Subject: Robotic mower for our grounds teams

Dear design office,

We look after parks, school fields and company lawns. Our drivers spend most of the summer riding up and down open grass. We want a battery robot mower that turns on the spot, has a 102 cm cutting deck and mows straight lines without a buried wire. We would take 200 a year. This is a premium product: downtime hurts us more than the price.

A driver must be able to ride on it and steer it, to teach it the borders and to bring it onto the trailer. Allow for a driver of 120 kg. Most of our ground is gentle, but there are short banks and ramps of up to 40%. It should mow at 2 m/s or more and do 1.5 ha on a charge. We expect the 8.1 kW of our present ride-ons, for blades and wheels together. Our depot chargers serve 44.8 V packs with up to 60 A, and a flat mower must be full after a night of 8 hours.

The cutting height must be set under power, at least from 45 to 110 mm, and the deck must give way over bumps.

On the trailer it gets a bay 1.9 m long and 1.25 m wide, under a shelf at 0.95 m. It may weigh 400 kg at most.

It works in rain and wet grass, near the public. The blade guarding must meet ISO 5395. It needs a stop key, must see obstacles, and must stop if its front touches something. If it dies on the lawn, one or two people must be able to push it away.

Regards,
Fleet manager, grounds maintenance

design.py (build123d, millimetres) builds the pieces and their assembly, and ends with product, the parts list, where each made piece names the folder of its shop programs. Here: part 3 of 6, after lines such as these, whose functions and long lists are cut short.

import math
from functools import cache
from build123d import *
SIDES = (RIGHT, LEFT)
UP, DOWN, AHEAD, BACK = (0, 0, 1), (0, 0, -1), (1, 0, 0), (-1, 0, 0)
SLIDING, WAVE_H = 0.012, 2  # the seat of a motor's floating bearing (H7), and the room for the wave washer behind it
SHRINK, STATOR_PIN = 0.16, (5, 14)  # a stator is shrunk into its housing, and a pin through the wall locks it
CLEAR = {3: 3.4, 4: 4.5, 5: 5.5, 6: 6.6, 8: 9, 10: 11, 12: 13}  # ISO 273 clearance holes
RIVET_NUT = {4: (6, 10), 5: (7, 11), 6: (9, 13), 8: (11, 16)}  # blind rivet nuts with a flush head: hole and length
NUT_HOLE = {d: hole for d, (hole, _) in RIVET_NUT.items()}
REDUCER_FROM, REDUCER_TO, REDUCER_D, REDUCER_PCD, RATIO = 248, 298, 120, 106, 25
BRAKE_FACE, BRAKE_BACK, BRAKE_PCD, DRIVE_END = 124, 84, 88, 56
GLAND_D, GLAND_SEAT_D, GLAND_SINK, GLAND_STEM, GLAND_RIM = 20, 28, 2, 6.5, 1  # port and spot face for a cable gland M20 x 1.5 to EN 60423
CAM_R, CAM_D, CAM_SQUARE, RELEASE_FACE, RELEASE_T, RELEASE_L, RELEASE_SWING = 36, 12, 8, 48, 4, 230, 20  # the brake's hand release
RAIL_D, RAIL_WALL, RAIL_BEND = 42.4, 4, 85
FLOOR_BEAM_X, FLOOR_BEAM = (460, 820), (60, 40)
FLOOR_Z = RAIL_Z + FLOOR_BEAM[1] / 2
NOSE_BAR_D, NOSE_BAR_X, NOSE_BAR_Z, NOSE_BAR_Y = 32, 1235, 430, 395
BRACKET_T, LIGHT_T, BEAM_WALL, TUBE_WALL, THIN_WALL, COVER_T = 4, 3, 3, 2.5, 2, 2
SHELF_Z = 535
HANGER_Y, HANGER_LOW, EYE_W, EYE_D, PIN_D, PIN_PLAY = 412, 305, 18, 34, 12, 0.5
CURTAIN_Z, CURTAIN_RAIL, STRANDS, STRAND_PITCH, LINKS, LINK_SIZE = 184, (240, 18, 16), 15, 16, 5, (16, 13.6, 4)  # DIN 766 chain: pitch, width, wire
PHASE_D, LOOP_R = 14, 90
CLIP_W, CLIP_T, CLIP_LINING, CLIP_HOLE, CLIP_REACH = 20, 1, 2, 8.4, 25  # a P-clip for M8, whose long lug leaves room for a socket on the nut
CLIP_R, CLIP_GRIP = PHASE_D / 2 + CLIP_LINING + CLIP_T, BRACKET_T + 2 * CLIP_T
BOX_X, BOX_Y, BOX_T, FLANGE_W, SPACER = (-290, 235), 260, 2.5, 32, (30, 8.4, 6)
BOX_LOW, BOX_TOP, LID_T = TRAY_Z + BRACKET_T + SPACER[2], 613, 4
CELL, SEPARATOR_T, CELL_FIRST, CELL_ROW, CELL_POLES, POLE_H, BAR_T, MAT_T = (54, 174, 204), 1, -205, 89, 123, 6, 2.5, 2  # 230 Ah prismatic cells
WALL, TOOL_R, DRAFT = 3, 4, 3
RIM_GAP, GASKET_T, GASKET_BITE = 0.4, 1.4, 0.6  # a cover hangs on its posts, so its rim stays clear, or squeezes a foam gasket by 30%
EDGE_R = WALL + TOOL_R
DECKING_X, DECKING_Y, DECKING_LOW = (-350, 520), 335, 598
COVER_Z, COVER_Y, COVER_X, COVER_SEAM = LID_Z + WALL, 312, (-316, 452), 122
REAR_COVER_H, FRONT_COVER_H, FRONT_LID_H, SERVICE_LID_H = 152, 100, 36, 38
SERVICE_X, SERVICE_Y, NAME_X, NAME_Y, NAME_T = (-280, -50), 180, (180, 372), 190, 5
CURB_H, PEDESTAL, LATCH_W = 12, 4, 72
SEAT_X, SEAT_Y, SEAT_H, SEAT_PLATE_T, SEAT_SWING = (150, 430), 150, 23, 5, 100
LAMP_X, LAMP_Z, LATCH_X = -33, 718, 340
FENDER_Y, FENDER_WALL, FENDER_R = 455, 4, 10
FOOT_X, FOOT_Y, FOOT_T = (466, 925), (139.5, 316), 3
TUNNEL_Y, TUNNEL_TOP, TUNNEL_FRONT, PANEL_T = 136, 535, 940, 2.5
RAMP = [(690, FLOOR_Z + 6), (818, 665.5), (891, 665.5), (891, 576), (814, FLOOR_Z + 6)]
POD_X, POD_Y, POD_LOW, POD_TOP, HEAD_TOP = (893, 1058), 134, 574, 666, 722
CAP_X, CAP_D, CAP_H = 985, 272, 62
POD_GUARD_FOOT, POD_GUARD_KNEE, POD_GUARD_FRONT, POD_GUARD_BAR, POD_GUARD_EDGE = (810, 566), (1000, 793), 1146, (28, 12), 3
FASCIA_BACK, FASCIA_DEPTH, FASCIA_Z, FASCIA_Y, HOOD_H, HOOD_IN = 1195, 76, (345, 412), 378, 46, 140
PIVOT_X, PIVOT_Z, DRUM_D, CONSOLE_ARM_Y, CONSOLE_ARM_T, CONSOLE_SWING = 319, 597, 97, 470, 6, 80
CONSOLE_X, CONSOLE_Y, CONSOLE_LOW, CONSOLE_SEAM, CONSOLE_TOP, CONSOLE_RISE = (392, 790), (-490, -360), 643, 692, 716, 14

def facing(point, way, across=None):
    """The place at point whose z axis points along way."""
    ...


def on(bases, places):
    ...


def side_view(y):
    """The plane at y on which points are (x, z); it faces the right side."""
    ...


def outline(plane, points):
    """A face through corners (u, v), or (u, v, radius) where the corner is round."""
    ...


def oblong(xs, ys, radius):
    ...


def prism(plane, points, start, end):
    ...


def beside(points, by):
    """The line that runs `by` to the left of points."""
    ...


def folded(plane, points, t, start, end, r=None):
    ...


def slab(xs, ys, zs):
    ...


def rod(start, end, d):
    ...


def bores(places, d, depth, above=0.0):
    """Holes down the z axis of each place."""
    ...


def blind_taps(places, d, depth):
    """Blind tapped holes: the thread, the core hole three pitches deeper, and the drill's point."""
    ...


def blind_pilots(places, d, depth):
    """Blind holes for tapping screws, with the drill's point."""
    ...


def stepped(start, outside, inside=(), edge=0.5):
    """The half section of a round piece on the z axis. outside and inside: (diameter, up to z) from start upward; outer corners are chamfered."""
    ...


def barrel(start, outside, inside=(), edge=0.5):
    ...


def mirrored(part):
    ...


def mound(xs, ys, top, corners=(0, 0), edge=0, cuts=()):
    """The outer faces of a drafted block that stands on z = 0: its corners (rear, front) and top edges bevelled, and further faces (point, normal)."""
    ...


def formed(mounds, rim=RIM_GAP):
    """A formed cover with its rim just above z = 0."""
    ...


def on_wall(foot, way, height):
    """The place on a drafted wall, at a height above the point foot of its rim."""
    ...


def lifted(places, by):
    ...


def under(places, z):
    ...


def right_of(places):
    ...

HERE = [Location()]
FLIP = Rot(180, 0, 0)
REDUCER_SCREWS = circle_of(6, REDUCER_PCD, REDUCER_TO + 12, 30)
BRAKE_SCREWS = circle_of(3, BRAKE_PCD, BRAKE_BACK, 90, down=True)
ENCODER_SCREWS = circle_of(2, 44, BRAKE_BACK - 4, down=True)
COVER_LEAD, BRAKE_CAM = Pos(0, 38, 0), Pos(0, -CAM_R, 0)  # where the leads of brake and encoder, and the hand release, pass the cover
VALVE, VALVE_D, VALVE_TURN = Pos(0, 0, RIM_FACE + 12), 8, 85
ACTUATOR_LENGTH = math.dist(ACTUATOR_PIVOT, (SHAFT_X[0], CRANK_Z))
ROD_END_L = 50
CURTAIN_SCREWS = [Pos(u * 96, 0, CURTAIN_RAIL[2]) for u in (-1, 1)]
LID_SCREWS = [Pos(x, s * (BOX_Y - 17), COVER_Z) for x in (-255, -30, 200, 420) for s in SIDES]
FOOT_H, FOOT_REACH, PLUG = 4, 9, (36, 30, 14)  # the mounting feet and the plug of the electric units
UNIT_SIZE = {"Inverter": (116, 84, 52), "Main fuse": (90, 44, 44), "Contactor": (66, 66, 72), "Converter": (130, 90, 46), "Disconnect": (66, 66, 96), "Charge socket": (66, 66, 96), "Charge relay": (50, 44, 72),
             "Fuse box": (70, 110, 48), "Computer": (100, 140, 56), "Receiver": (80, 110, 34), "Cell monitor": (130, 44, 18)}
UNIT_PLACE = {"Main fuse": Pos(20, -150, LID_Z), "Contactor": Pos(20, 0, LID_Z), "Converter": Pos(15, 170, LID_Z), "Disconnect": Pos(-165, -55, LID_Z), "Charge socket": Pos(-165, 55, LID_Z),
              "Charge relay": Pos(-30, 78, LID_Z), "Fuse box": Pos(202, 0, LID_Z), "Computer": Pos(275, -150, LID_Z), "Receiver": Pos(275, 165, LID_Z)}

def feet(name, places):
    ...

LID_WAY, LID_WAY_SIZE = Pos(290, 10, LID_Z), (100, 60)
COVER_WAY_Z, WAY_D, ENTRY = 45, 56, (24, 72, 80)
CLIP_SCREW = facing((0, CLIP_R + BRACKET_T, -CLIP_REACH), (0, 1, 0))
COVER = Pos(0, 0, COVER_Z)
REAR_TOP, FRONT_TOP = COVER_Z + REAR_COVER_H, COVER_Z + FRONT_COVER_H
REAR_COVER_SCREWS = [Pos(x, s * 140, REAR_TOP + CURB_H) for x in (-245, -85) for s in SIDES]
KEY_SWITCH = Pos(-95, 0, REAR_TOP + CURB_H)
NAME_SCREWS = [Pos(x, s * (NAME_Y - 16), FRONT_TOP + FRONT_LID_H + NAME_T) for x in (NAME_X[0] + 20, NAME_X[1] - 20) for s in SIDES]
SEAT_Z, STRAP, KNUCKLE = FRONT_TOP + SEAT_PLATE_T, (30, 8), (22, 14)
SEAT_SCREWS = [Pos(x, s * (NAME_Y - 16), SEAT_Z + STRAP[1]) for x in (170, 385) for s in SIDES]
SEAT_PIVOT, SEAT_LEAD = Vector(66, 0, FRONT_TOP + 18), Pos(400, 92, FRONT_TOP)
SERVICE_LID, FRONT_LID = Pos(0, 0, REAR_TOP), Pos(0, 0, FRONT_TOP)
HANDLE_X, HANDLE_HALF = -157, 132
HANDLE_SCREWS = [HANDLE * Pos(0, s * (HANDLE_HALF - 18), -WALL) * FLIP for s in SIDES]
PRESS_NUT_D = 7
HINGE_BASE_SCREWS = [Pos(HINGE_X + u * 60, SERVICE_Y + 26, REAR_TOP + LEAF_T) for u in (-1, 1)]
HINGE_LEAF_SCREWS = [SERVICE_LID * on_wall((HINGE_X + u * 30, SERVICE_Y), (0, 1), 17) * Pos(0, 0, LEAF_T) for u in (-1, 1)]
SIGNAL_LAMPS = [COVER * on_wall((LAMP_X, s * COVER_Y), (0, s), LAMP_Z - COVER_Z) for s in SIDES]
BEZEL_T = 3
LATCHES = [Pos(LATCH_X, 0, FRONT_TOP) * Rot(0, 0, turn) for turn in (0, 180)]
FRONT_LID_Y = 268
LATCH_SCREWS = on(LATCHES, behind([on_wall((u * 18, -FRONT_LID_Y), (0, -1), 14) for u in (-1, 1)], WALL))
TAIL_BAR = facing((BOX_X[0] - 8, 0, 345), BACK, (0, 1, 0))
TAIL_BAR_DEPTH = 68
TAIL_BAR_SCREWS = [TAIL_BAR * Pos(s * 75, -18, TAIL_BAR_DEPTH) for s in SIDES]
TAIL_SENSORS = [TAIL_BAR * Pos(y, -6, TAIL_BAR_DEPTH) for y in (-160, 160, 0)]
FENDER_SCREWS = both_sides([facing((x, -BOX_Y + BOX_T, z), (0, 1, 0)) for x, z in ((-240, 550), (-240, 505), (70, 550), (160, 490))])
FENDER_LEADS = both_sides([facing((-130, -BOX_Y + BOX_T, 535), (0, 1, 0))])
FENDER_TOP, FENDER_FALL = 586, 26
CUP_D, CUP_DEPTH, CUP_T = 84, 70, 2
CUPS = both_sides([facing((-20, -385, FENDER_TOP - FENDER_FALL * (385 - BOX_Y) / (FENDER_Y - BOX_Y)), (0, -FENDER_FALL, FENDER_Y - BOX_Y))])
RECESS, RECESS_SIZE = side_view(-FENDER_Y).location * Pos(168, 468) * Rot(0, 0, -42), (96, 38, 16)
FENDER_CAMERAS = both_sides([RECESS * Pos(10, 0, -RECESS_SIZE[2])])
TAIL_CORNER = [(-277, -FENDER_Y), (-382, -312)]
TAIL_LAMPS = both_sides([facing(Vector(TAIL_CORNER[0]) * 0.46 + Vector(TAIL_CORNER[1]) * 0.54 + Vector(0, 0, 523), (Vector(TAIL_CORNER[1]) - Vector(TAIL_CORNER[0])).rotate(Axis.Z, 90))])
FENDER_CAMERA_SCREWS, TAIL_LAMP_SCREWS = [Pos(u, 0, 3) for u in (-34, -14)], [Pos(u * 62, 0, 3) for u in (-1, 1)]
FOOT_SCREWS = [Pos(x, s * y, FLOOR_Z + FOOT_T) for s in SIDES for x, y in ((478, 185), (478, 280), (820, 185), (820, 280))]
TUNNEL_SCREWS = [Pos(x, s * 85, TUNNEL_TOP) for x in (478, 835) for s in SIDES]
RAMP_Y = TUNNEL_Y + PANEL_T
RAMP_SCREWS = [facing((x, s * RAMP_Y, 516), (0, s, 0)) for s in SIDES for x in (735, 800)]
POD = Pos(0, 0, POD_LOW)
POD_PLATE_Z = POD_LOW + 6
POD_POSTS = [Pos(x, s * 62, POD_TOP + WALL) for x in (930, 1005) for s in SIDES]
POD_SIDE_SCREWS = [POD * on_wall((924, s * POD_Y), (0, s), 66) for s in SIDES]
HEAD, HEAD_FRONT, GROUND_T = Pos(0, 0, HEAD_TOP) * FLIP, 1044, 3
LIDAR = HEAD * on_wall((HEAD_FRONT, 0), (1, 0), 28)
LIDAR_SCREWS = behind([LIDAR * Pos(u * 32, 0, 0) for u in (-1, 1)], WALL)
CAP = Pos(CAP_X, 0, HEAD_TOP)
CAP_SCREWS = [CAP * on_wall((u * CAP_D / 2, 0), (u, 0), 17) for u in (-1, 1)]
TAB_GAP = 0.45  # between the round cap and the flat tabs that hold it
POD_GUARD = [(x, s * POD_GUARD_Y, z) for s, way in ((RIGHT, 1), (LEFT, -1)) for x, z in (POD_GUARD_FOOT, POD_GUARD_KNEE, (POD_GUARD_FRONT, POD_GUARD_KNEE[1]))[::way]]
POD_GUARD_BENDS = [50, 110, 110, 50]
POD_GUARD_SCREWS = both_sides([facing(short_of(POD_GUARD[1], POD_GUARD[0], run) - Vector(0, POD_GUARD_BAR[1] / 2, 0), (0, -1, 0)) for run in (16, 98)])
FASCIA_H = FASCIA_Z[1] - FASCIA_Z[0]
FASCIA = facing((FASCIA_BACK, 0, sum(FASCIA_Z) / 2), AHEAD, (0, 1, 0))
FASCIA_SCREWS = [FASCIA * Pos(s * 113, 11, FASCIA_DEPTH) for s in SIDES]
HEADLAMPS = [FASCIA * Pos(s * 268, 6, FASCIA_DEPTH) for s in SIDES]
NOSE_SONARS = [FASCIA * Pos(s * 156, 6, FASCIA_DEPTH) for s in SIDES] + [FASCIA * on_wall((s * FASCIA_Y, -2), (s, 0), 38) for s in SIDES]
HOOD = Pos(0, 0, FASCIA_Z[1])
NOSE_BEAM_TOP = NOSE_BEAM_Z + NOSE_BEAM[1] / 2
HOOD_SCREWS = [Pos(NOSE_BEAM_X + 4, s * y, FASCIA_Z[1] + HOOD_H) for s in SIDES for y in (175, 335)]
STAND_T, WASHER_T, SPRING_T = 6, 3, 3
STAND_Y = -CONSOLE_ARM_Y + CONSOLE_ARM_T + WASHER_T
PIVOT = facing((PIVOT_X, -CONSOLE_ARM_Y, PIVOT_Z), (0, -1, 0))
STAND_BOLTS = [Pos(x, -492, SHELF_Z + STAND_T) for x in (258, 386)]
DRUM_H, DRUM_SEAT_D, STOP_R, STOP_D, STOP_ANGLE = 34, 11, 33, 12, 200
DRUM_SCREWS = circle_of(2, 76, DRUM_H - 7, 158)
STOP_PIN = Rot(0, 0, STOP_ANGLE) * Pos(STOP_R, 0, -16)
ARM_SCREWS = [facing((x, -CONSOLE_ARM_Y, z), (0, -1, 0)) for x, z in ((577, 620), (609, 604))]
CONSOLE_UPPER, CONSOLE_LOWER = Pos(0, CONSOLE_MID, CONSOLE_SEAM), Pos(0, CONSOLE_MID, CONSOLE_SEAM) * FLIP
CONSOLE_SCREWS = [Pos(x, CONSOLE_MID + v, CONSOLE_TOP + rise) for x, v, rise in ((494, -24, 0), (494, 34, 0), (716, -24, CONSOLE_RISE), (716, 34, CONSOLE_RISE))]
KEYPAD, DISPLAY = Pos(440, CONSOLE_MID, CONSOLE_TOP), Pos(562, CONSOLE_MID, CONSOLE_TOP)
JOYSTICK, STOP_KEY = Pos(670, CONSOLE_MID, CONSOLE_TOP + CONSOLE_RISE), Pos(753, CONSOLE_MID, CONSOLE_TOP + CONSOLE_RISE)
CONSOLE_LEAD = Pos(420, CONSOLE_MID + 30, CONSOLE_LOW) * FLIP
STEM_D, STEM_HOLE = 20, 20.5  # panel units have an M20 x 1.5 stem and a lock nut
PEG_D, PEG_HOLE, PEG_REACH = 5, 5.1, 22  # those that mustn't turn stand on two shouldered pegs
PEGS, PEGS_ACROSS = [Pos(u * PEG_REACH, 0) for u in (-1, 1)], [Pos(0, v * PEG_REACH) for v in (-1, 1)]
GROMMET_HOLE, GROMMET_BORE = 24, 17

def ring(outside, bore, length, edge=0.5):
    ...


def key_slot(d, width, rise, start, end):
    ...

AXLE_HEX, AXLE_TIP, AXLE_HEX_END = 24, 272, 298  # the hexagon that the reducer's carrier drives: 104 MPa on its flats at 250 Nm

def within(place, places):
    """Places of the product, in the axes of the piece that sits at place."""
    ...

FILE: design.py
def drafted(points, height, inset, radius=EDGE_R):
    """A drafted body on an outline of round corners, from below z = 0 up to height, with a round top edge; inset by a wall for the room in it."""
    def level(z):
        by = inset + z * math.tan(math.radians(DRAFT))
        return outline(Plane.XY.offset(z), [(*q, p[2] - by) for p, q in zip(points, beside([points[-1], *points, points[0]], by)[1:-1])])

    with BuildPart() as body:
        extrude(level(-25), amount=height - inset + 25, dir=UP, taper=DRAFT)
        fillet(body.edges().group_by(Axis.Z)[-1], radius - inset)
    return body.part


def decking_body(inset):
    x0, x1 = DECKING_X
    return drafted([(x0, -DECKING_Y, 45), (x1, -DECKING_Y, 45), (x1, DECKING_Y, 45), (x0, DECKING_Y, 45)], COVER_Z - DECKING_LOW, inset)


DECKING = Pos(0, 0, DECKING_LOW)
DECKING_WINDOWS = [oblong(xs, (FLANGE_W - BOX_Y, BOX_Y - FLANGE_W), 15) for xs in ((-272, COVER_SEAM - 14), (COVER_SEAM + 14, 436))]


def make_decking():
    with BuildPart() as decking:
        add(decking_body(0))
        add(decking_body(WALL), mode=Mode.SUBTRACT)
        split(bisect_by=Plane.XY, keep=Keep.TOP)
        add([prism(Plane.XY, window, 5, 40) for window in DECKING_WINDOWS], mode=Mode.SUBTRACT)
        add(bores(within(DECKING, LID_SCREWS), CLEAR[6], 5), mode=Mode.SUBTRACT)
    return decking.part


# The loom lies in a split rubber entry on the decking, and both covers go down over it with an open notch.
ENTRY_NOTCH = ((COVER_SEAM - 20, COVER_SEAM + 20), (-ENTRY[1] / 2, ENTRY[1] / 2), (0, ENTRY[2]))


def make_cover_gasket():
    """Lies on the decking under the rims of both covers."""
    (x0, x1), out, inside, t = COVER_X, 3, 8, GASKET_T + GASKET_BITE
    half = COVER_Y + PEDESTAL + out
    with BuildPart() as gasket:
        add(prism(Plane.XY, oblong((x0 - out, x1 + out), (-half, half), 20), 0, t))
        add([prism(Plane.XY, oblong(xs, (inside - COVER_Y, COVER_Y - inside), 20), 0, t) for xs in ((x0 + inside, COVER_SEAM - inside), (COVER_SEAM + inside, x1 - inside))], mode=Mode.SUBTRACT)
        add(slab(*ENTRY_NOTCH), mode=Mode.SUBTRACT)
    return gasket.part


SHOULDER = ((84, 0, REAR_COVER_H), (1, 0, 0.8))
REAR_COVER = [mound((COVER_X[0], 46), (-COVER_Y, COVER_Y), REAR_COVER_H, (14, 0), 14),
              mound((-100, COVER_SEAM - 0.5), (-COVER_Y + 20, COVER_Y - 20), FRONT_COVER_H),
              *(mound((-60, COVER_SEAM), sorted((s * COVER_Y, s * 250)), REAR_COVER_H, edge=14, cuts=[SHOULDER]) for s in SIDES),
              mound((SERVICE_X[0] + 10, SERVICE_X[1] - 10), (12 - SERVICE_Y, SERVICE_Y - 12), REAR_COVER_H + CURB_H)]  # a curb under the service lid keeps rain from the holes
HAND_HOLE = 80  # over disconnect switch and charging socket


def make_rear_cover():
    with BuildPart() as cover:
        add(formed(REAR_COVER, GASKET_T))
        add(bores(under([UNIT_PLACE["Disconnect"], UNIT_PLACE["Charge socket"]], REAR_COVER_H + CURB_H), HAND_HOLE, 5), mode=Mode.SUBTRACT)
        add(bores(within(COVER, REAR_COVER_SCREWS), CLEAR[6], 5), mode=Mode.SUBTRACT)
        add(bores(within(COVER, HINGE_BASE_SCREWS), PRESS_NUT_D, 8), mode=Mode.SUBTRACT)
        add(bores(within(COVER, [*SIGNAL_LAMPS, KEY_SWITCH]), STEM_HOLE, 5, 1), mode=Mode.SUBTRACT)
        add(slab(*ENTRY_NOTCH), mode=Mode.SUBTRACT)
    return cover.part


FRONT_COVER = [mound((COVER_SEAM + 1, COVER_X[1]), (-COVER_Y, COVER_Y), FRONT_COVER_H, (0, 16), 8),
               mound((LATCH_X - LATCH_W / 2 - 5, LATCH_X + LATCH_W / 2 + 5), (-COVER_Y - PEDESTAL, COVER_Y + PEDESTAL), FRONT_COVER_H)]


def make_front_cover():
    with BuildPart() as cover:
        add(formed(FRONT_COVER, GASKET_T))
        add(bores(within(COVER, SEAT_SCREWS), CLEAR[6], 20) + bores(within(COVER, [SEAT_LEAD]), GROMMET_HOLE, 5), mode=Mode.SUBTRACT)
        add(slab(*ENTRY_NOTCH), mode=Mode.SUBTRACT)
    return cover.part


FRONT_LID_SHAPE = [mound((134, 466), (-FRONT_LID_Y, FRONT_LID_Y), FRONT_LID_H, (0, 14), 8),
                   mound((50, 200), (-244, 244), FRONT_LID_H - 3),
                   mound((416, 462), (-16, 16), FRONT_LID_H + 8, cuts=[((440, 0, FRONT_LID_H + 8), (0.5, 0, 1))])]


LID_RELIEF = ((47, SEAT_PIVOT.X + 2), (-260, 260), (0, 26))  # room for the lid to swing


def make_front_lid():
    """Swung up, it is the backrest of the seat that lies under it."""
    with BuildPart() as lid:
        add(formed(FRONT_LID_SHAPE))
        add(slab(*LID_RELIEF), mode=Mode.SUBTRACT)
        add(bores(within(FRONT_LID, NAME_SCREWS), CLEAR[6], 12), mode=Mode.SUBTRACT)
        add(bores(within(FRONT_LID, LATCH_SCREWS), CLEAR[5], 5, 1), mode=Mode.SUBTRACT)
    return lid.part


def make_seat_plate():
    """Spreads a rider's weight to the front cover's four posts.."""
    with BuildPart() as plate:
        add(prism(Plane.XY, oblong(SEAT_X, (-NAME_Y, NAME_Y), 10), FRONT_TOP, SEAT_Z))
        add(bores(SEAT_SCREWS, CLEAR[6], 20) + bores([SEAT_LEAD], 32, 0, SEAT_PLATE_T), mode=Mode.SUBTRACT)
    return plate.part


def make_name_plate():
    x0, x1 = NAME_X
    side = [(x0, -NAME_Y, 10), (x0 + 62, -NAME_Y), (x0 + 70, -NAME_Y + 16), (x1 - 70, -NAME_Y + 16), (x1 - 62, -NAME_Y), (x1, -NAME_Y, 14)]
    with BuildPart() as plate:
        add(prism(Plane.XY.offset(FRONT_TOP + FRONT_LID_H), side + [(p[0], -p[1], *p[2:]) for p in side[::-1]], 0, NAME_T))
        add(bores(NAME_SCREWS, CLEAR[6], NAME_T), mode=Mode.SUBTRACT)
    return plate.part


SERVICE_LID_SHAPE = [mound(SERVICE_X, (-SERVICE_Y, SERVICE_Y), SERVICE_LID_H, (10, 14), cuts=[
    ((x, y, SERVICE_LID_H - 12), (u, v, 1.5)) for x, y, u, v in ((SERVICE_X[0], 0, -1, 0), (SERVICE_X[1], 0, 1, 0), (0, -SERVICE_Y, 0, -1), (0, SERVICE_Y - 5, 0, 1))][:3])]


def make_service_lid():
    with BuildPart() as lid:
        add(formed(SERVICE_LID_SHAPE))
        add(bores(within(SERVICE_LID, HANDLE_SCREWS), CLEAR[5], 5), mode=Mode.SUBTRACT)
        add(bores(within(SERVICE_LID, HINGE_LEAF_SCREWS), PRESS_NUT_D, 8), mode=Mode.SUBTRACT)
    return lid.part


HANDLE_W, HANDLE_PILOT, PILOT = 26, 3.3, 3.8
HANDLE_SIDE = [(-HANDLE_HALF, 0), (-HANDLE_HALF + 38, 0), (-HANDLE_HALF + 52, 13, 30), (0, 21, 300)]
HANDLE_BACK = [(0, 29, 300), (-HANDLE_HALF + 50, 21, 40), (-HANDLE_HALF + 36, 14, 20), (-HANDLE_HALF, 12, 3)]


def make_lid_handle():
    def across_lid(points):
        return [(-p[0], *p[1:]) for p in points[::-1]]

    with BuildPart() as handle:
        add(prism(Plane.YZ, HANDLE_SIDE + across_lid(HANDLE_SIDE[:-1]) + across_lid(HANDLE_BACK[1:]) + HANDLE_BACK, -HANDLE_W / 2, HANDLE_W / 2))
        add(blind_pilots([Pos(0, s * (HANDLE_HALF - 18), 0) * FLIP for s in SIDES], HANDLE_PILOT, 10), mode=Mode.SUBTRACT)
    return handle.part


def make_latch_block():
    y0, y1, top = -COVER_Y + 2, -FRONT_LID_Y - RIM_GAP, FRONT_LID_H + RIM_GAP
    with BuildPart() as block:
        add(prism(Plane.YZ, [(y0, RIM_GAP), (y1, RIM_GAP), (y1 + top * math.tan(math.radians(DRAFT)), top, 8.5), (y1 + 22, top), (y1 + 22, top + 6), (y1 - 12, top + 6, 6), (y0, top - 2, 6)], -LATCH_W / 2, LATCH_W / 2))
        add(blind_pilots(lifted(within(LATCHES[0], LATCH_SCREWS[:2]), -WALL), PILOT, 16), mode=Mode.SUBTRACT)
    return block.part


def make_lamp_bezel():
    with BuildPart() as bezel:
        revolve(outline(Plane.XZ, [(STEM_HOLE / 2, 0), (42, 0), (44, -GASKET_T), (49, -GASKET_T), (49, 5), (42, 13), (35, 13), (28, BEZEL_T), (STEM_HOLE / 2, BEZEL_T)]), Axis.Z)
    return bezel.part


TAIL_BAR_SHAPE = [mound((-215, 215), (-42, 42), TAIL_BAR_DEPTH, (10, 10), 8, [((0, 22, TAIL_BAR_DEPTH), (0, 1, 1))])]


def make_tail_bar():
    with BuildPart() as bar:
        add(formed(TAIL_BAR_SHAPE))
        add(bores(within(TAIL_BAR, TAIL_BAR_SCREWS), CLEAR[6], 5), mode=Mode.SUBTRACT)
        add(bores(within(TAIL_BAR, TAIL_SENSORS), STEM_HOLE, 5), mode=Mode.SUBTRACT)
    return bar.part


# ======== fenders
FENDER_INNER = [(-400, FENDER_TOP), (132, FENDER_TOP, 170), (280, 442, 14), (226, 376, 14), (98, 474, 50), (-400, 474)]
FENDER_OUTER = [(-400, FENDER_TOP - FENDER_FALL), (112, FENDER_TOP - FENDER_FALL, 110), (238, 452, 14), (196, 398, 14), (102, 480, 50), (-400, 480)]


def creases(part):
    """The edges at which two faces meet at an angle."""
    normals = {}
    for face in part.faces():
        for edge in face.edges():
            normals.setdefault(edge, []).append(face.normal_at(edge @ 0.5))
    return [edge for edge, pair in normals.items() if pair[0].dot(pair[-1]) < 0.99]


def fender_body(inset):
    """The outside of the right fender, or with inset the room in it."""
    def section(y):
        f = (y - BOX_Y) / (FENDER_Y - BOX_Y)
        points = [tuple(a + (b - a) * f for a, b in zip(p, q)) for p, q in zip(FENDER_INNER, FENDER_OUTER)]
        moved = beside([points[-1], *points, points[0]], -inset * 1.01)[1:-1]
        return outline(side_view(-y), [(*q, p[2] + inset * (1 if k == 4 else -1)) if len(p) > 2 else q for k, (p, q) in enumerate(zip(points, moved))])

    corner = Plane(TAIL_LAMPS[0]).offset(-inset)
    length, width, depth = RECESS_SIZE
    with BuildPart() as body:
        loft([section(BOX_Y + inset), section(FENDER_Y - inset)], ruled=True)
        split(bisect_by=corner, keep=Keep.BOTTOM)
        split(bisect_by=Plane((TAIL_CORNER[1][0] + inset, TAIL_CORNER[1][1], 0), z_dir=(-1, -0.05, 0)), keep=Keep.BOTTOM)
        fillet(creases(body.part), FENDER_R - inset)
        with BuildPart(mode=Mode.SUBTRACT) as recess:
            with BuildSketch(Plane(RECESS).offset(-depth - inset)):
                RectangleRounded(length + 2 * inset, width + 2 * inset, 6 + inset)
            extrude(amount=depth + inset + 1, taper=-3)
            fillet(recess.edges().group_by(Axis.Y)[-1], 2 + inset)
    return body.part


FENDER_HOLES = (NUT_HOLE[6], 30, NUT_HOLE[4], 14)  # for its own rivet nuts and its loom, and for the rivet nuts and leads of camera and lamp


@cache
def make_fender_right():
    screw, loom, fitting, lead = FENDER_HOLES
    with BuildPart() as fender:
        add(fender_body(0))
        add(fender_body(FENDER_WALL), mode=Mode.SUBTRACT)
        add(bores(CUPS[:1], CUP_D, 8, 1), mode=Mode.SUBTRACT)
        add(bores(right_of(FENDER_SCREWS), screw, 10), mode=Mode.SUBTRACT)
        add(bores(FENDER_LEADS[:1], loom, 10), mode=Mode.SUBTRACT)
        add(bores(on(FENDER_CAMERAS[:1], FENDER_CAMERA_SCREWS) + on(TAIL_LAMPS[:1], TAIL_LAMP_SCREWS), fitting, 10), mode=Mode.SUBTRACT)
        add(bores([FENDER_CAMERAS[0] * Pos(12, 0), TAIL_LAMPS[0]], lead, 6, 1), mode=Mode.SUBTRACT)
    return fender.part


def make_fender_left():
    return mirrored(make_fender_right())


def cup_body(inset):
    """The outside, whose seat grips the fender, or with inset the drafted room in it."""
    r = CUP_D / 2 + 0.04 - inset
    with BuildPart() as body:
        revolve(outline(Plane.XZ, [(0, CUP_T + inset), (r + 0.1 * inset, CUP_T + inset), (r, 1 - FENDER_WALL), (r - 4, inset - CUP_DEPTH, 6 - inset), (0, inset - CUP_DEPTH)]), Axis.Z)
    return body.part


def make_cup():
    with BuildPart() as cup:
        add(cup_body(0))
        Cylinder(CUP_D / 2 + 4, CUP_T, align=(Align.CENTER, Align.CENTER, Align.MIN))
        add(cup_body(CUP_T), mode=Mode.SUBTRACT)
    return cup.part


# ======== floor and pod
@cache
def make_footplate_right():
    z, (inner, outer) = FLOOR_Z + FOOT_T / 2, FOOT_Y
    with BuildPart() as plate:
        add(folded(Plane.YZ, [(-inner - FOOT_T / 2, z - 18), (-inner - FOOT_T / 2, z), (-outer + FOOT_T / 2, z), (-outer + FOOT_T / 2, z - 18)], FOOT_T, FLOOR_BEAM_X[0] + 33, FLOOR_BEAM_X[1] - 33))
        add(folded(Plane.XZ, [(FOOT_X[0], z), (FOOT_X[1], z), (FOOT_X[1], z - 18)], FOOT_T, inner + 9, outer - 9))
        add(bores(right_of(FOOT_SCREWS), CLEAR[6], 5), mode=Mode.SUBTRACT)
        with BuildSketch(Plane.XY.offset(FLOOR_Z)):
            with Locations(*[(x, -y) for k, x in enumerate(range(535, 790, 39)) for y in ((165, 220, 275), (192, 248))[k % 2]], (860, -220)):
                Circle(5)
            with Locations((880, -168), (892, -268)):
                Circle(14)
        extrude(amount=FOOT_T, mode=Mode.SUBTRACT)
    return plate.part


def make_footplate_left():
    return mirrored(make_footplate_right())


def make_tunnel():
    y, z = TUNNEL_Y - PANEL_T / 2, TUNNEL_TOP - PANEL_T / 2
    with BuildPart() as tunnel:
        add(folded(Plane.YZ, [(-y, FLOOR_Z), (-y, z), (y, z), (y, FLOOR_Z)], PANEL_T, FOOT_X[0], TUNNEL_FRONT, 6))
        add(bores(TUNNEL_SCREWS, CLEAR[6], 5), mode=Mode.SUBTRACT)
        add(bores(RAMP_SCREWS, NUT_HOLE[6], 8), mode=Mode.SUBTRACT)
        add(bores([facing((923, s * TUNNEL_Y, 510), (0, s, 0)) for s in SIDES], 14, 4), mode=Mode.SUBTRACT)
        add(bores([Pos(785, 0, TUNNEL_TOP)], WAY_D, 4), mode=Mode.SUBTRACT)
    return tunnel.part


def make_ramp():
    """The slope from tunnel to pod, with its two cheeks and its top folded from it."""
    foot, crest = Vector(RAMP[0]), Vector(RAMP[1])
    up = (crest - foot).normalized()
    y, down, start, end = RAMP_Y - PANEL_T / 2, up.rotate(Axis.Z, -90), 52, (crest - foot).length - 8
    slope = Plane((foot.X, 0, foot.Y), x_dir=(0, 1, 0), z_dir=(up.X, 0, up.Y))
    with BuildPart() as ramp:
        add(folded(slope, [(-y, -20), (-y, -PANEL_T / 2), (y, -PANEL_T / 2), (y, -20)], PANEL_T, start, end))
        line = beside([tuple(foot + up * start)[:2], RAMP[1], RAMP[2]], -PANEL_T / 2)
        add(folded(Plane.XZ, line, PANEL_T, -y + 7, y - 7))
        cheek = [tuple(p)[:2] for p in (foot + up * 14 + down * 10, foot + up * end + down * 10)] + [(RAMP[1][0] + 12, RAMP[1][1] - 4), (RAMP[2][0], RAMP[2][1] - 4), RAMP[3], RAMP[4], (RAMP[0][0] + 17, RAMP[0][1])]
        add([prism(side_view(s * y), cheek, -PANEL_T / 2, PANEL_T / 2) for s in SIDES])
        add(bores(RAMP_SCREWS, CLEAR[6], 4), mode=Mode.SUBTRACT)
        add(bores(POD_GUARD_SCREWS, CLEAR[8], 16), mode=Mode.SUBTRACT)
        with BuildSketch(Plane.XY.offset(crest.Y)):
            with Locations((crest.X + 21, 62)):
                SlotOverall(22, 12)
        extrude(amount=-PANEL_T, mode=Mode.SUBTRACT)
    return ramp.part


POD_SHAPE = [mound(POD_X, (-POD_Y, POD_Y), POD_TOP - POD_LOW, (0, 30))]
POD_WAY_D = 40
POD_WAY, POD_BACK_WAY = Pos(968, 0, POD_TOP + WALL), on_wall((POD_X[0], 0), (-1, 0), 48)


def make_pod_box():
    with BuildPart() as box:
        add(formed(POD_SHAPE))
        add(bores(within(POD, POD_POSTS), CLEAR[6], 8), mode=Mode.SUBTRACT)
        add(bores(within(POD, POD_SIDE_SCREWS), 12, 5, 1), mode=Mode.SUBTRACT)
        add(bores([*within(POD, [POD_WAY]), POD_BACK_WAY], POD_WAY_D, 8, 1), mode=Mode.SUBTRACT)
    return box.part


def head_body(inset):
    return drafted([(848, -124, 95), (HEAD_FRONT, -124, 30), (HEAD_FRONT, 124, 30), (848, 124, 95)], HEAD_TOP - POD_TOP, inset)


def make_pod_head():
    """Formed upside down: its floor lies on the pod box."""
    with BuildPart() as head:
        add(head_body(0))
        add(head_body(WALL), mode=Mode.SUBTRACT)
        split(bisect_by=Plane.XY.offset(RIM_GAP), keep=Keep.TOP)
        add(bores(within(HEAD, POD_POSTS), CLEAR[6], 5), mode=Mode.SUBTRACT)
        add(bores(within(HEAD, [POD_WAY]), POD_WAY_D, 5), mode=Mode.SUBTRACT)
        add(bores(within(HEAD, LIDAR_SCREWS), CLEAR[5], 5, 1) + bores(within(HEAD, [LIDAR]), 14, 5, 1), mode=Mode.SUBTRACT)
    return head.part


def make_ground_plate():
    """The antenna's ground plane."""
    lean, r = math.tan(math.radians(DRAFT)), CAP_D / 2 - WALL - GROUND_T / 2
    with BuildPart() as plate:
        Cylinder(CAP_D / 2 - WALL - 1, GROUND_T, align=(Align.CENTER, Align.CENTER, Align.MIN))
        for turn in (0, 180):
            add(slab((r - 12, r + 5), (-14, 14), (0, GROUND_T)).moved(Rot(0, 0, turn)), mode=Mode.SUBTRACT)
            add(folded(Plane.XZ, [(r - 20, GROUND_T / 2), (r - TAB_GAP - GROUND_T / 2 * lean, GROUND_T / 2), (r - TAB_GAP - 25 * lean, 25)], GROUND_T, -10, 10).moved(Rot(0, 0, turn)))
        add(bores(within(CAP, CAP_SCREWS), NUT_HOLE[4], 8), mode=Mode.SUBTRACT)
        add(bores(within(CAP, POD_POSTS), CLEAR[6], 0, 70), mode=Mode.SUBTRACT)
        Hole(STEM_HOLE / 2)
    return plate.part


def cap_body(inset):
    r, lean = CAP_D / 2 - inset, math.tan(math.radians(DRAFT))
    with BuildPart() as body:
        with BuildSketch(Plane.XZ) as section:
            with BuildLine():
                Polyline((0, CAP_H + 8 - inset), (0, -25), (r + 25 * lean, -25), (r - CAP_H * lean, CAP_H - inset * 0.89))
                TangentArc((0, CAP_H + 8 - inset), (r - CAP_H * lean, CAP_H - inset * 0.89), tangent=(1, 0))
            make_face()
            fillet(section.vertices().group_by(Axis.Y)[1], 10 - inset)
        revolve(axis=Axis.Z)
    return body.part


def make_antenna_cap():
    with BuildPart() as cap:
        add(cap_body(0))
        add(cap_body(WALL), mode=Mode.SUBTRACT)
        split(bisect_by=Plane.XY, keep=Keep.TOP)
        add(bores(within(CAP, CAP_SCREWS), CLEAR[4], 5, 1), mode=Mode.SUBTRACT)
    return cap.part


def make_pod_guard():
    with BuildPart() as guard:
        with BuildLine() as path:
            FilletPolyline(*POD_GUARD, radius=POD_GUARD_BENDS)
        with BuildSketch(Plane(POD_GUARD[0], x_dir=(0, 1, 0), z_dir=Vector(POD_GUARD[1]) - Vector(POD_GUARD[0]))):
            RectangleRounded(*POD_GUARD_BAR[::-1], POD_GUARD_EDGE)
        sweep(path=path.line)
        add(bores(POD_GUARD_SCREWS, CLEAR[8], POD_GUARD_BAR[1]), mode=Mode.SUBTRACT)
    return guard.part


# ======== nose
FASCIA_SHAPE = [mound((-FASCIA_Y, FASCIA_Y), (-FASCIA_H / 2, FASCIA_H / 2), FASCIA_DEPTH, cuts=[((0, -FASCIA_H / 2 + 13, FASCIA_DEPTH), (0, -1, 1)), *(((s * (FASCIA_Y - 18), 0, FASCIA_DEPTH), (s, 0, 1)) for s in SIDES)])]


def make_fascia():
    with BuildPart() as fascia:
        add(formed(FASCIA_SHAPE))
        add(bores(within(FASCIA, FASCIA_SCREWS), CLEAR[6], 5), mode=Mode.SUBTRACT)
        add(bores(within(FASCIA, HEADLAMPS + NOSE_SONARS), STEM_HOLE, 5, 1), mode=Mode.SUBTRACT)
        add(bores(within(FASCIA, on(HEADLAMPS, PEGS)), PEG_HOLE, 5), mode=Mode.SUBTRACT)
    return fascia.part


HOOD_SLOPE, HOOD_CREST = 36, 1160
HOOD_BACK = Plane((HOOD_CREST, 0, HOOD_H), x_dir=(0, 1, 0), z_dir=Vector(UP).rotate(Axis.Y, -HOOD_SLOPE))


def hood_rib(ys, run):
    """A tread ridge on the hood's rear slope, run below its crest."""
    centre = HOOD_BACK.from_local_coords((0, run, 2.5))
    return mound((centre.X - 12, centre.X + 22), ys, centre.Z + 1, cuts=[(centre, HOOD_BACK.z_dir)])


HOOD_SHAPE = [mound((1128, 1212), (-HOOD_IN - 40, HOOD_IN + 40), 17),
              *(mound((1104, 1266), sorted((s * HOOD_IN, s * (FASCIA_Y - 6))), HOOD_H, cuts=[(HOOD_BACK.origin, HOOD_BACK.z_dir), ((1244, 0, HOOD_H), (1, 0, 1))]) for s in SIDES),
              *(hood_rib(sorted((s * 200, s * 310)), run) for s in SIDES for run in (20, 44))]
BAR_NOTCHES = [facing((x, s * y, z - FASCIA_Z[1]), (u, s * v, 0)) for s in SIDES for x, y, u, v in ((NOSE_BAR_X, HOOD_IN - 8, 0, -1), (NOSE_BAR_X - 12, FASCIA_Y + 6, -0.4, 1)) for z in (NOSE_BAR_Z - 1, NOSE_BAR_Z - 14)]
NOTCH_D, NOTCH_DEPTH = 38, 30


def make_nose_hood():
    with BuildPart() as hood:
        add(formed(HOOD_SHAPE))
        add(bores(BAR_NOTCHES, NOTCH_D, NOTCH_DEPTH), mode=Mode.SUBTRACT)
        add(bores(within(HOOD, HOOD_SCREWS), CLEAR[6], 5), mode=Mode.SUBTRACT)
    return hood.part

# ======== console
def make_pivot_stand():
    """The arc slot stops the arm at both ends of its swing."""
    y, z, r = STAND_Y + STAND_T / 2, SHELF_Z + STAND_T / 2, 45
    with BuildPart() as stand:
        add(folded(Plane.YZ, [(-508, z), (y, z), (y, SHELF_Z + 22)], STAND_T, 245, 399, 9))
        with BuildSketch(side_view(y)):
            Polygon((245, SHELF_Z + 20), (399, SHELF_Z + 20), (399, SHELF_Z + 28), (PIVOT_X + r, PIVOT_Z - 20), (PIVOT_X + r, PIVOT_Z), (PIVOT_X - r, PIVOT_Z), (PIVOT_X - r, PIVOT_Z - 10), (245, SHELF_Z + 28), align=None)
            with Locations((PIVOT_X, PIVOT_Z)):
                Circle(r)
                Circle(6.15, mode=Mode.SUBTRACT)
            with BuildLine(mode=Mode.PRIVATE) as travel:
                CenterArc((PIVOT_X, PIVOT_Z), STOP_R, STOP_ANGLE + 0.5, CONSOLE_SWING - 1)
            SlotArc(travel.edge(), STOP_D + 0.6, mode=Mode.SUBTRACT)
        extrude(amount=STAND_T / 2, both=True)
        add(bores(STAND_BOLTS, CLEAR[8], STAND_T), mode=Mode.SUBTRACT)
    return stand.part


def make_friction_washer():
    return ring(52, 12.4, WASHER_T, 0)


def make_console_arm():
    top, r = 634, 44
    with BuildPart() as arm:
        with BuildSketch(side_view(-CONSOLE_ARM_Y)):
            add(outline(Plane.XY, [(PIVOT_X, PIVOT_Z - 38), (620, 591, 14), (632, top, 3), (PIVOT_X, top)]))
            with Locations((PIVOT_X, PIVOT_Z)):
                Circle(r)
                Circle(6.15, mode=Mode.SUBTRACT)
            for x0, x1, low0, low1 in ((385, 427, 590, 595), (440, 476, 598, 602), (488, 528, 604, 607)):
                add(outline(Plane.XY, [(x0, low0, 5), (x1, low1, 5), (x1, 624, 5), (x0, 624, 5)]), mode=Mode.SUBTRACT)
        extrude(amount=-CONSOLE_ARM_T)
        add(bores(ARM_SCREWS, CLEAR[8], CONSOLE_ARM_T), mode=Mode.SUBTRACT)
        add(bores(on([PIVOT], DRUM_SCREWS), 6, DRUM_H), mode=Mode.SUBTRACT)
        add(bores([PIVOT * STOP_PIN * Pos(0, 0, 16)], STOP_D, CONSOLE_ARM_T), mode=Mode.SUBTRACT)
    return arm.part


def make_pivot_drum():
    with BuildPart() as drum:
        revolve(stepped(0, [(DRUM_D, DRUM_H), (52, DRUM_H + 2)], [(56, DRUM_H - 6), (0, DRUM_H + 2)], 0.8), Axis.Z)
        add(bores(DRUM_SCREWS, CLEAR[6], DRUM_H), mode=Mode.SUBTRACT)
        add(bores(DRUM_SCREWS, DRUM_SEAT_D, 0, 8), mode=Mode.SUBTRACT)
    return drum.part


def make_console_bracket():
    y, z = -CONSOLE_ARM_Y + CONSOLE_ARM_T + BRACKET_T / 2, CONSOLE_LOW - BRACKET_T / 2
    with BuildPart() as bracket:
        add(folded(Plane.YZ, [(y, 620), (y, z), (-440, z)], BRACKET_T, 378, 628))
        add(prism(side_view(y), [(378, 625), (378, 580, 4), (620, 594, 6), (628, 625)], -BRACKET_T / 2, BRACKET_T / 2))
        add(prism(Plane.XY, [(378, -450), (636, -450), (636, -460), (732, -460, 6), (732, -378, 6), (470, -378, 6), (440, -420, 6), (378, -420, 6)], CONSOLE_LOW - BRACKET_T, CONSOLE_LOW))
        add(bores(ARM_SCREWS, NUT_HOLE[8], 12), mode=Mode.SUBTRACT)
        add(bores(CONSOLE_SCREWS, NUT_HOLE[6], 100), mode=Mode.SUBTRACT)
    return bracket.part


CONSOLE_HALF = (CONSOLE_Y[1] - CONSOLE_Y[0]) / 2
CONSOLE_TUB = [mound(CONSOLE_X, (-CONSOLE_HALF, CONSOLE_HALF), 18, (12, 16)), mound((CONSOLE_X[0] + 3, CONSOLE_X[1] - 4), (-CONSOLE_HALF + 3, CONSOLE_HALF - 3), CONSOLE_SEAM - CONSOLE_LOW, (12, 16))]
CONSOLE_SHELL = [mound((CONSOLE_X[0] + 1, 700), (-CONSOLE_HALF + 1.5, CONSOLE_HALF - 1.5), CONSOLE_TOP - CONSOLE_SEAM, (12, 0)),
                 mound((618, CONSOLE_X[1] - 1), (-CONSOLE_HALF + 1, CONSOLE_HALF - 1), CONSOLE_TOP + CONSOLE_RISE - CONSOLE_SEAM, (0, 16), 8)]


def make_console_tub():
    with BuildPart() as tub:
        add(formed(CONSOLE_TUB))
        add(bores(within(CONSOLE_LOWER, CONSOLE_SCREWS), CLEAR[6], 100), mode=Mode.SUBTRACT)
        add(bores(within(CONSOLE_LOWER, [CONSOLE_LEAD]), GROMMET_HOLE, 5), mode=Mode.SUBTRACT)
    return tub.part


def make_console_shell():
    with BuildPart() as shell:
        add(formed(CONSOLE_SHELL))
        add(bores(within(CONSOLE_UPPER, CONSOLE_SCREWS), CLEAR[6], 5), mode=Mode.SUBTRACT)
        add(bores(within(CONSOLE_UPPER, [KEYPAD, DISPLAY, JOYSTICK, STOP_KEY]), STEM_HOLE, 5), mode=Mode.SUBTRACT)
        add(bores(within(CONSOLE_UPPER, on([KEYPAD, DISPLAY, JOYSTICK], PEGS) + on([STOP_KEY], PEGS_ACROSS)), PEG_HOLE, 5), mode=Mode.SUBTRACT)
    return shell.part


# ======== posts under the covers
POST_AF, POST_STUD, POST_RELIEF, POST_TAP = 10, 12, 1.5, 14


def hexagon(across_flats, start, end):
    with BuildPart() as bar:
        with BuildSketch(Plane.XY.offset(start)):
            RegularPolygon(across_flats / 2, 6, major_radius=False)
        extrude(amount=end - start)
    return bar.part


WASHER = {6: (6.4, 12, 1.6), 8: (8.4, 16, 1.6), 12: (13, 24, 2.5)}
SEAT = WASHER[6][2]  # a washer under a post that stands on metal, or under a head that bears on a cover
POST_LENGTH = {"Rear cover post": REAR_COVER_H + CURB_H - SEAT, "Front cover post": FRONT_COVER_H - SEAT, "Hood post": FASCIA_Z[1] + HOOD_H - WALL - NOSE_BEAM_TOP - SEAT,
               "Pod box post": POD_TOP - WALL - POD_PLATE_Z - SEAT, "Head post": HEAD_TOP - POD_TOP - WALL, "Tunnel post": TUNNEL_TOP - PANEL_T - FLOOR_Z - SEAT,
               "Console post": CONSOLE_TOP - CONSOLE_LOW - 2 * WALL, "Console post long": CONSOLE_TOP + CONSOLE_RISE - CONSOLE_LOW - 2 * WALL, "Tail post": TAIL_BAR_DEPTH + 8 - WALL - SEAT}


def make_post(name):
    """Hexagon bar with an M6 stud below z = 0 and an M6 hole at the top."""
    length = POST_LENGTH[name]
    with BuildPart() as post:
        add(hexagon(POST_AF, 0, length))
        revolve(stepped(-POST_STUD, [(6, -POST_RELIEF), (4.6, 1)]), Axis.Z)
        add(blind_taps([Pos(0, 0, length)], 6, POST_TAP), mode=Mode.SUBTRACT)
    return post.part


# ======== standard parts
FLATS = {5: 8, 6: 10, 8: 13, 10: 16, 12: 18, 16: 24, 20: 26}
HEX_HEAD = {6: 4, 8: 5.3, 10: 6.4, 12: 7.5}
BUTTON_HEAD = {3: (5.7, 1.65, 2), 4: (7.6, 2.2, 2.5), 5: (9.5, 2.75, 3), 6: (10.5, 3.3, 4), 8: (14, 4.4, 5)}
CAP_HEAD = {4: (7, 3), 5: (8.5, 4), 6: (10, 5), 8: (13, 6)}
LOCK_NUT = {5: (4.7, 6.2), 8: (6.8, 9.2), 10: (8.4, 11.4), 12: (10.8, 14.4), 16: (14.8, 19.6)}
BEARING = {"6203": (17, 40, 12), "6204": (20, 47, 14), "6205": (25, 52, 15), "32006": (30, 55, 17)}
BEARING_GRAMS = {"6203": 65, "6204": 106, "6205": 128, "32006": 170}


@cache
def standard(name):
    """A standard part by its designation, such as ISO4017 M8x20."""
    kind, size = name.split()
    d, length = (*map(float, size.lstrip("M").split("x")), 0)[:2]
    with BuildPart() as part:
        if kind in ("ISO4017", "ISO7380", "ISO4762"):
            revolve(stepped(-length, [(d, 0)], edge=0), Axis.Z)
            chamfer(part.edges().filter_by(GeomType.CIRCLE).sort_by(Axis.Z)[0], min(0.6, 0.12 * d))
        if kind == "ISO4017":
            add(hexagon(FLATS[d], 0, HEX_HEAD[d]))
        elif kind == "ISO7380":
            head, high, key = BUTTON_HEAD[d]
            revolve(outline(Plane.XZ, [(0, 0), (head / 2, 0), (head / 2, 0.15 * high), (0.4 * head, 0.75 * high, high), (0.62 * key, high), (0, high)]), Axis.Z)
            add(hexagon(key, 0.4 * high, high), mode=Mode.SUBTRACT)
        elif kind == "ISO4762":
            revolve(stepped(0, [(CAP_HEAD[d][0], d)], edge=0.3), Axis.Z)
            add(hexagon(CAP_HEAD[d][1], 0.45 * d, d), mode=Mode.SUBTRACT)
        elif kind == "TAPPING":
            revolve(outline(Plane.XZ, [(0, -length), (0.1 * d, -length), (d / 2, 0.8 * d - length), (d / 2, 0), (0.95 * d, 0), (0.95 * d, 0.48 * d), (0.62 * d, 0.83 * d), (0, 0.83 * d)]), Axis.Z)
        elif kind == "ISO7040":
            add(hexagon(FLATS[d], 0, LOCK_NUT[d][0]))
            revolve(stepped(LOCK_NUT[d][0], [(0.92 * FLATS[d], LOCK_NUT[d][1])], edge=0), Axis.Z)
            Hole(d / 2)
        elif kind == "ISO4035":
            add(hexagon(FLATS[d], 0, d / 2))
            Hole(d / 2)
        elif kind == "ISO7089":
            bore, outside, thick = WASHER[d]
            revolve(stepped(0, [(outside, thick)], [(bore, thick)], 0), Axis.Z)
        elif kind == "DIN6799":
            revolve(stepped(0, [(18.5, 1.1)], [(d, 1.1)], 0), Axis.Z)
            add(slab((0, 12), (-3.8, 3.8), (0, 2)), mode=Mode.SUBTRACT)
        elif kind == "ROD":
            revolve(stepped(-length, [(d, 0)]), Axis.Z)
        elif kind in ("ISO2338", "MAGNET"):
            revolve(stepped(0, [(d, length)], edge=0.2), Axis.Z)
    return part.part


def bearing_inner(number):
    bore, outside, width = BEARING[number]
    land = bore + 0.32 * (outside - bore)
    with BuildPart() as inner:
        revolve(stepped(0, [(land, 0.3 * width), (land - 3, 0.7 * width), (land, width)], [(bore, width)], 0.6), Axis.Z)
    return inner.part


def bearing_outer(number):
    """With its seals, and its rolling elements as a band that runs in the inner ring's track."""
    bore, outside, width = BEARING[number]
    seal, land = bore + 0.32 * (outside - bore) + 0.2, outside - 0.32 * (outside - bore)
    with BuildPart() as outer:
        revolve(stepped(0, [(outside, width)], [(land, 0.3), (seal, 0.3 * width + 0.05), (seal - 3, 0.7 * width - 0.05), (seal, width - 0.3), (land, width)], 0.6), Axis.Z)
    return outer.part


def make_key(key):
    d, width, _, start, end = key
    with BuildPart() as part:
        with BuildSketch(Plane.YZ):
            SlotOverall(end - start, width, rotation=90)
        extrude(amount=min(width, 7))
    return part.part


def keyed_hub(outside, key, start, end):
    d, width, depth = key[:3]
    with BuildPart() as hub:
        revolve(stepped(start, [(outside, end)], [(d, end)]), Axis.Z)
        add(key_slot(d, width, min(width, 7) - depth + 0.3, start, end), mode=Mode.SUBTRACT)
    return hub.part


# ======== bought units
def make_stator(outside, bore, stack, windings, pin):
    """Shrunk into its housing, which grows 0.13 mm more than the stack at most when it runs hot, so it stays tight."""
    with BuildPart() as stator:
        revolve(stepped(windings[0], [(outside - 10, stack[0]), (outside + SHRINK, stack[1]), (outside - 10, windings[1])], [(bore + 4, stack[0]), (bore, stack[1]), (bore + 4, windings[1])]), Axis.Z)
        add(bores([pin], STATOR_PIN[0] + 0.1, STATOR_PIN[1] + 0.5), mode=Mode.SUBTRACT)
    return stator.part


def make_stator_pin():
    d, length = STATOR_PIN
    with BuildPart() as pin:
        revolve(stepped(-length, [(d + 0.05, 0)]), Axis.Z)
    return pin.part


def make_wave_washer(outside):
    """It stands higher than its room, so it presses on the bearing's outer ring."""
    t, low, high = 0.4, -0.15, WAVE_H + 0.15
    with BuildPart() as washer:
        add(folded(Plane.XZ, [(0.33 * outside * k, low + t / 2 if k % 2 else high - t / 2) for k in range(-2, 3)], t, -outside, outside, 10))
        add(barrel(-1, [(outside, WAVE_H + 1)], [(outside - 7, WAVE_H + 1)], 0), mode=Mode.INTERSECT)
    return washer.part


GLAND_BODY, GLAND_BORE, GLAND_GRIP_D, GLAND_MOUTH = (26.5, 32), 15.5, 24, (40, 0, 18)


def make_gland():
    """Its seal is closed on the cable. The sheath ends in the elbow, and the cores go down behind the stator's stack to its end winding."""
    knee = (0, 0, GLAND_MOUTH[2])
    with BuildPart() as gland:
        revolve(stepped(-GLAND_STEM, [(GLAND_D, 0), GLAND_BODY], edge=1), Axis.Z)
        add(rod(knee, GLAND_MOUTH, GLAND_GRIP_D))
        add([rod((0, 0, -GLAND_STEM), (0, 0, knee[2] + GLAND_BORE / 2), GLAND_BORE), rod(knee, GLAND_MOUTH, PHASE_D)], mode=Mode.SUBTRACT)
    return gland.part


def make_cable_clip():
    """Closed on the cable, which runs along x; both ends of its band lie on the tab at +y."""
    with BuildPart() as clip:
        with BuildSketch(Plane.YZ):
            Circle(CLIP_R)
            with Locations((CLIP_R, 0)):
                Rectangle(2 * CLIP_T, CLIP_REACH + CLIP_W / 2, align=(Align.MAX, Align.MAX))
            Circle(PHASE_D / 2, mode=Mode.SUBTRACT)
        extrude(amount=CLIP_W / 2, both=True)
        add(bores([CLIP_SCREW], CLIP_HOLE, CLIP_GRIP), mode=Mode.SUBTRACT)
    return clip.part


VANE_HALF = 2


def vane(reach, start, end):
    """The nose on a shaft that meets its stops inside a bought unit."""
    return slab((0, reach), (-VANE_HALF, VANE_HALF), (start, end))


def vane_room(reach, low, high, start, end):
    """The pocket in which that nose swings from one angle to the other."""
    far = reach + 1
    corners = [((0, -VANE_HALF), low), ((far, -VANE_HALF), low), *(((far, 0), low + (high - low) * k / 4) for k in range(1, 4)), ((far, VANE_HALF), high), ((0, VANE_HALF), high)]
    return prism(Plane.XY, [tuple(Vector(p).rotate(Axis.Z, angle))[:2] for p, angle in corners], start - 0.1, end + 0.1)


def make_reducer_ring():
    with BuildPart() as gear:
        revolve(stepped(REDUCER_FROM - 2.5, [(39.96, REDUCER_FROM), (REDUCER_D, REDUCER_TO), (56.96, REDUCER_TO + 1.5)], [(30.4, 272), (50.4, REDUCER_TO + 1.5)]), Axis.Z)
        add(bores(REDUCER_SCREWS, CLEAR[6], 70), mode=Mode.SUBTRACT)
    return gear.part


def make_reducer_carrier():
    with BuildPart() as carrier:
        revolve(stepped(AXLE_TIP + 0.5, [(50, AXLE_HEX_END - 0.5)]), Axis.Z)
        add(hexagon(AXLE_HEX + 0.04, AXLE_TIP, AXLE_HEX_END), mode=Mode.SUBTRACT)
    return carrier.part


CAM_VANE = (11, BRAKE_BACK + 8, BRAKE_BACK + 16)


def make_brake():
    reach, start, end = CAM_VANE
    with BuildPart() as brake:
        revolve(stepped(BRAKE_BACK, [(100, BRAKE_FACE)], [(20, 98), (32.4, BRAKE_FACE)]), Axis.Z)
        add(bores(BRAKE_SCREWS, CLEAR[5], 45) + bores(ENCODER_SCREWS, 4, 16), mode=Mode.SUBTRACT)
        with Locations(BRAKE_CAM):
            add([rod((0, 0, BRAKE_BACK), (0, 0, end + 0.1), CAM_D + 0.1), vane_room(reach, -RELEASE_SWING, RELEASE_SWING, start, end)], mode=Mode.SUBTRACT)
    return brake.part


CAM_END = RELEASE_FACE - RELEASE_T + 0.2


def make_brake_cam():
    half = CAM_SQUARE / 2
    with BuildPart() as cam:
        revolve(stepped(RELEASE_FACE, [(CAM_D, CAM_VANE[2])]), Axis.Z)
        add([vane(*CAM_VANE), slab((-half, half), (-half, half), (CAM_END, RELEASE_FACE))])
        add(bores([Pos(0, 0, CAM_END) * FLIP], 5, 12), mode=Mode.SUBTRACT)
    return cam.part


def make_encoder():
    with BuildPart() as encoder:
        revolve(stepped(BRAKE_BACK - 14, [(32, BRAKE_BACK - 4), (54, BRAKE_BACK)], [(0, BRAKE_BACK - 2), (12, BRAKE_BACK)]), Axis.Z)
        add(bores(ENCODER_SCREWS, CLEAR[4], 4), mode=Mode.SUBTRACT)
    return encoder.part


def eye_head():
    with BuildPart() as head:
        Cylinder(EYE_D / 2, 12, rotation=(90, 0, 0))
        Cylinder(9, EYE_W, rotation=(90, 0, 0))
        Cylinder(PIN_D / 2, EYE_W, rotation=(90, 0, 0), mode=Mode.SUBTRACT)
    return head.part


def make_rod_end():
    with BuildPart() as end:
        add(eye_head())
        revolve(stepped(12, [(11, 19), (17, ROD_END_L)], [(0, 24), (12, ROD_END_L)]), Axis.Z)
    return end.part


HANGER_EYE_L = 114


def make_hanger_eye():
    with BuildPart() as end:
        add(eye_head())
        revolve(stepped(12, [(11, 40), (12, HANGER_EYE_L)]), Axis.Z)
    return end.part


def make_actuator_case():
    with BuildPart() as case:
        add(eye_head())
        add(rod((0, 0, 12), (0, 0, 36), 11))
        with BuildSketch(Plane.XY.offset(34)):
            with Locations((22, 0)):
                SlotOverall(90, 46)
        extrude(amount=44)
        add([rod((0, 0, 70), (0, 0, 290), 40), rod((45, 0, 70), (45, 0, 185), 43)])
        add(rod((0, 0, 130), (0, 0, 290), 25.2), mode=Mode.SUBTRACT)
    return case.part


def make_actuator_rod():
    with BuildPart() as ram:
        add(eye_head().moved(Pos(0, 0, ACTUATOR_LENGTH)))
        revolve(stepped(190, [(25, ACTUATOR_LENGTH - 34), (11, ACTUATOR_LENGTH - 12)]), Axis.Z)
    return ram.part


def make_chain_curtain():
    (length, high, deep), (pitch, width, wire) = CURTAIN_RAIL, LINK_SIZE
    with BuildPart() as link:
        with BuildSketch():
            SlotOverall(pitch + 2 * wire, width, rotation=90)
            SlotOverall(pitch - 1, width - 2 * wire, rotation=90, mode=Mode.SUBTRACT)
        extrude(amount=wire / 2, both=True)
    with BuildPart() as curtain:
        Box(length, high, deep, align=(Align.CENTER, Align.CENTER, Align.MIN))
        add([link.part.moved(Pos((k - (STRANDS - 1) / 2) * STRAND_PITCH, high / 2 + (j + 0.5) * pitch, deep / 2) * Rot(0, 90 * (j % 2), 0)) for k in range(STRANDS) for j in range(LINKS)])
        add(bores(CURTAIN_SCREWS, CLEAR[6], deep), mode=Mode.SUBTRACT)
    return curtain.part


def make_cell():
    with BuildPart() as cell:
        with BuildSketch():
            RectangleRounded(*CELL[:2], 3)
        extrude(amount=CELL[2])
        with Locations(*[(0, v * CELL_POLES / 2, CELL[2] + POLE_H / 2) for v in (-1, 1)]):
            Cylinder(9, POLE_H)
        add(bores([Pos(0, v * CELL_POLES / 2, CELL[2] + POLE_H) for v in (-1, 1)], 6, POLE_H), mode=Mode.SUBTRACT)
    return cell.part


def make_cable_lug():
    with BuildPart() as lug:
        add([slab((-11, 30), (-10, 10), (0, BAR_T)), rod((22, 0, 7), (44, 0, 7), 13)])
        Hole(CLEAR[6] / 2)
    return lug.part


def make_unit(name):
    """A sealed electric unit on two feet, with a keyed angle plug on top."""
    length, width, high = UNIT_SIZE[name]
    with BuildPart() as unit:
        with BuildSketch():
            RectangleRounded(length, width, 6)
        extrude(amount=high)
        with BuildSketch():
            SlotOverall(length + 4 * FOOT_REACH, 2 * FOOT_REACH)
        extrude(amount=FOOT_H)
        with BuildSketch(Plane.XY.offset(high)):
            RectangleRounded(*PLUG[:2], 4)
        extrude(amount=PLUG[2])
        add(bores(feet(name, HERE), CLEAR[5], FOOT_H), mode=Mode.SUBTRACT)
    return unit.part


NUT_SLEEVE = 3  # the plain length of a rivet nut, ahead of its thread


def make_rivet_nut(d):
    # As set it has a countersunk rim in front of the wall and a bulge behind it, and its shank is knurled
    hole, length = RIVET_NUT[d]
    with BuildPart() as nut:
        revolve(stepped(-length, [(hole + 0.04, 0)], [(d, -NUT_SLEEVE), (d + 0.4, 0)], 0), Axis.Z)
    return nut.part


def make_valve():
    with BuildPart() as valve:
        add([rod((61, 0, 0), (82, 0, 0), VALVE_D + 0.08), rod((66, 0, 0), (66, 0, 24), 7.7)])
    return valve.part


def make_rail_plug():
    bore = RAIL_D - 2 * RAIL_WALL
    with BuildPart() as cap:
        revolve(stepped(-12, [(bore + 0.08, 0), (RAIL_D, 3)], [(bore - 4, 0), (0, 3)], 0.8), Axis.Z)
    return cap.part


def make_grommet(bore=GROMMET_BORE, squeeze=0.1):
    # A second lip behind the wall holds it, and its membrane closes round the cables
    with BuildPart() as grommet:
        revolve(stepped(-5, [(GROMMET_HOLE + 2 * squeeze, 0), (30, 2)], [(bore, 2)]), Axis.Z)
    return grommet.part


def make_lid_collar():
    with BuildPart() as collar:
        for margin, start, amount, mode in ((0.2, 0, -LID_T - 1, Mode.ADD), (6, 0, 10, Mode.ADD), (-6, 10, -LID_T - 11, Mode.SUBTRACT)):
            with BuildSketch(Plane.XY.offset(start)):
                SlotOverall(*(size + margin for size in LID_WAY_SIZE), rotation=90)
            extrude(amount=amount, mode=mode)
    return collar.part


def make_cable_entry():
    # It opens in two halves, and a foam insert closes round the cables
    (thick, width, high), squeeze = ENTRY, 0.3
    with BuildPart() as entry:
        Box(thick, width + 2 * squeeze, high + squeeze, align=(Align.CENTER, Align.CENTER, Align.MIN))
        with Locations(Plane.YZ):
            with Locations((0, COVER_WAY_Z)):
                Hole(WAY_D / 2)
    return entry.part


STEM_L = 16


def panel_unit(*face):
    """A unit whose face stands on a panel at z = 0, with its stem through it."""
    with BuildPart() as unit:
        revolve(stepped(-STEM_L, [(STEM_D, 0)]), Axis.Z)
        add(list(face))
    return unit.part


def pad(length, width, high, radius, low=0):
    return prism(Plane.XY, oblong((-length / 2, length / 2), (-width / 2, width / 2), radius), low, high)


def pegs(places=PEGS):
    """Their shoulders bear on the panel, so the nut draws the unit down hard."""
    return [barrel(0.2 - GASKET_T - WALL, [(PEG_D, -GASKET_T), (PEG_D + 3, 0)], edge=0.3).moved(place) for place in places]


def make_panel_nut():
    with BuildPart() as nut:
        add(hexagon(FLATS[STEM_D], 0, 5))
        Hole(STEM_D / 2)
        chamfer(nut.edges().filter_by(GeomType.CIRCLE), 0.5)
    return nut.part


def make_sonar():
    return panel_unit(barrel(0, [(36, 5)], [(0, 2), (17, 3.5), (27, 5)]))


def make_signal_lamp():
    return panel_unit(Solid.revolve(outline(Plane.XZ, [(0, 0), (17, 0), (17, 14, 9), (0, 14)]), 360, Axis.Z))
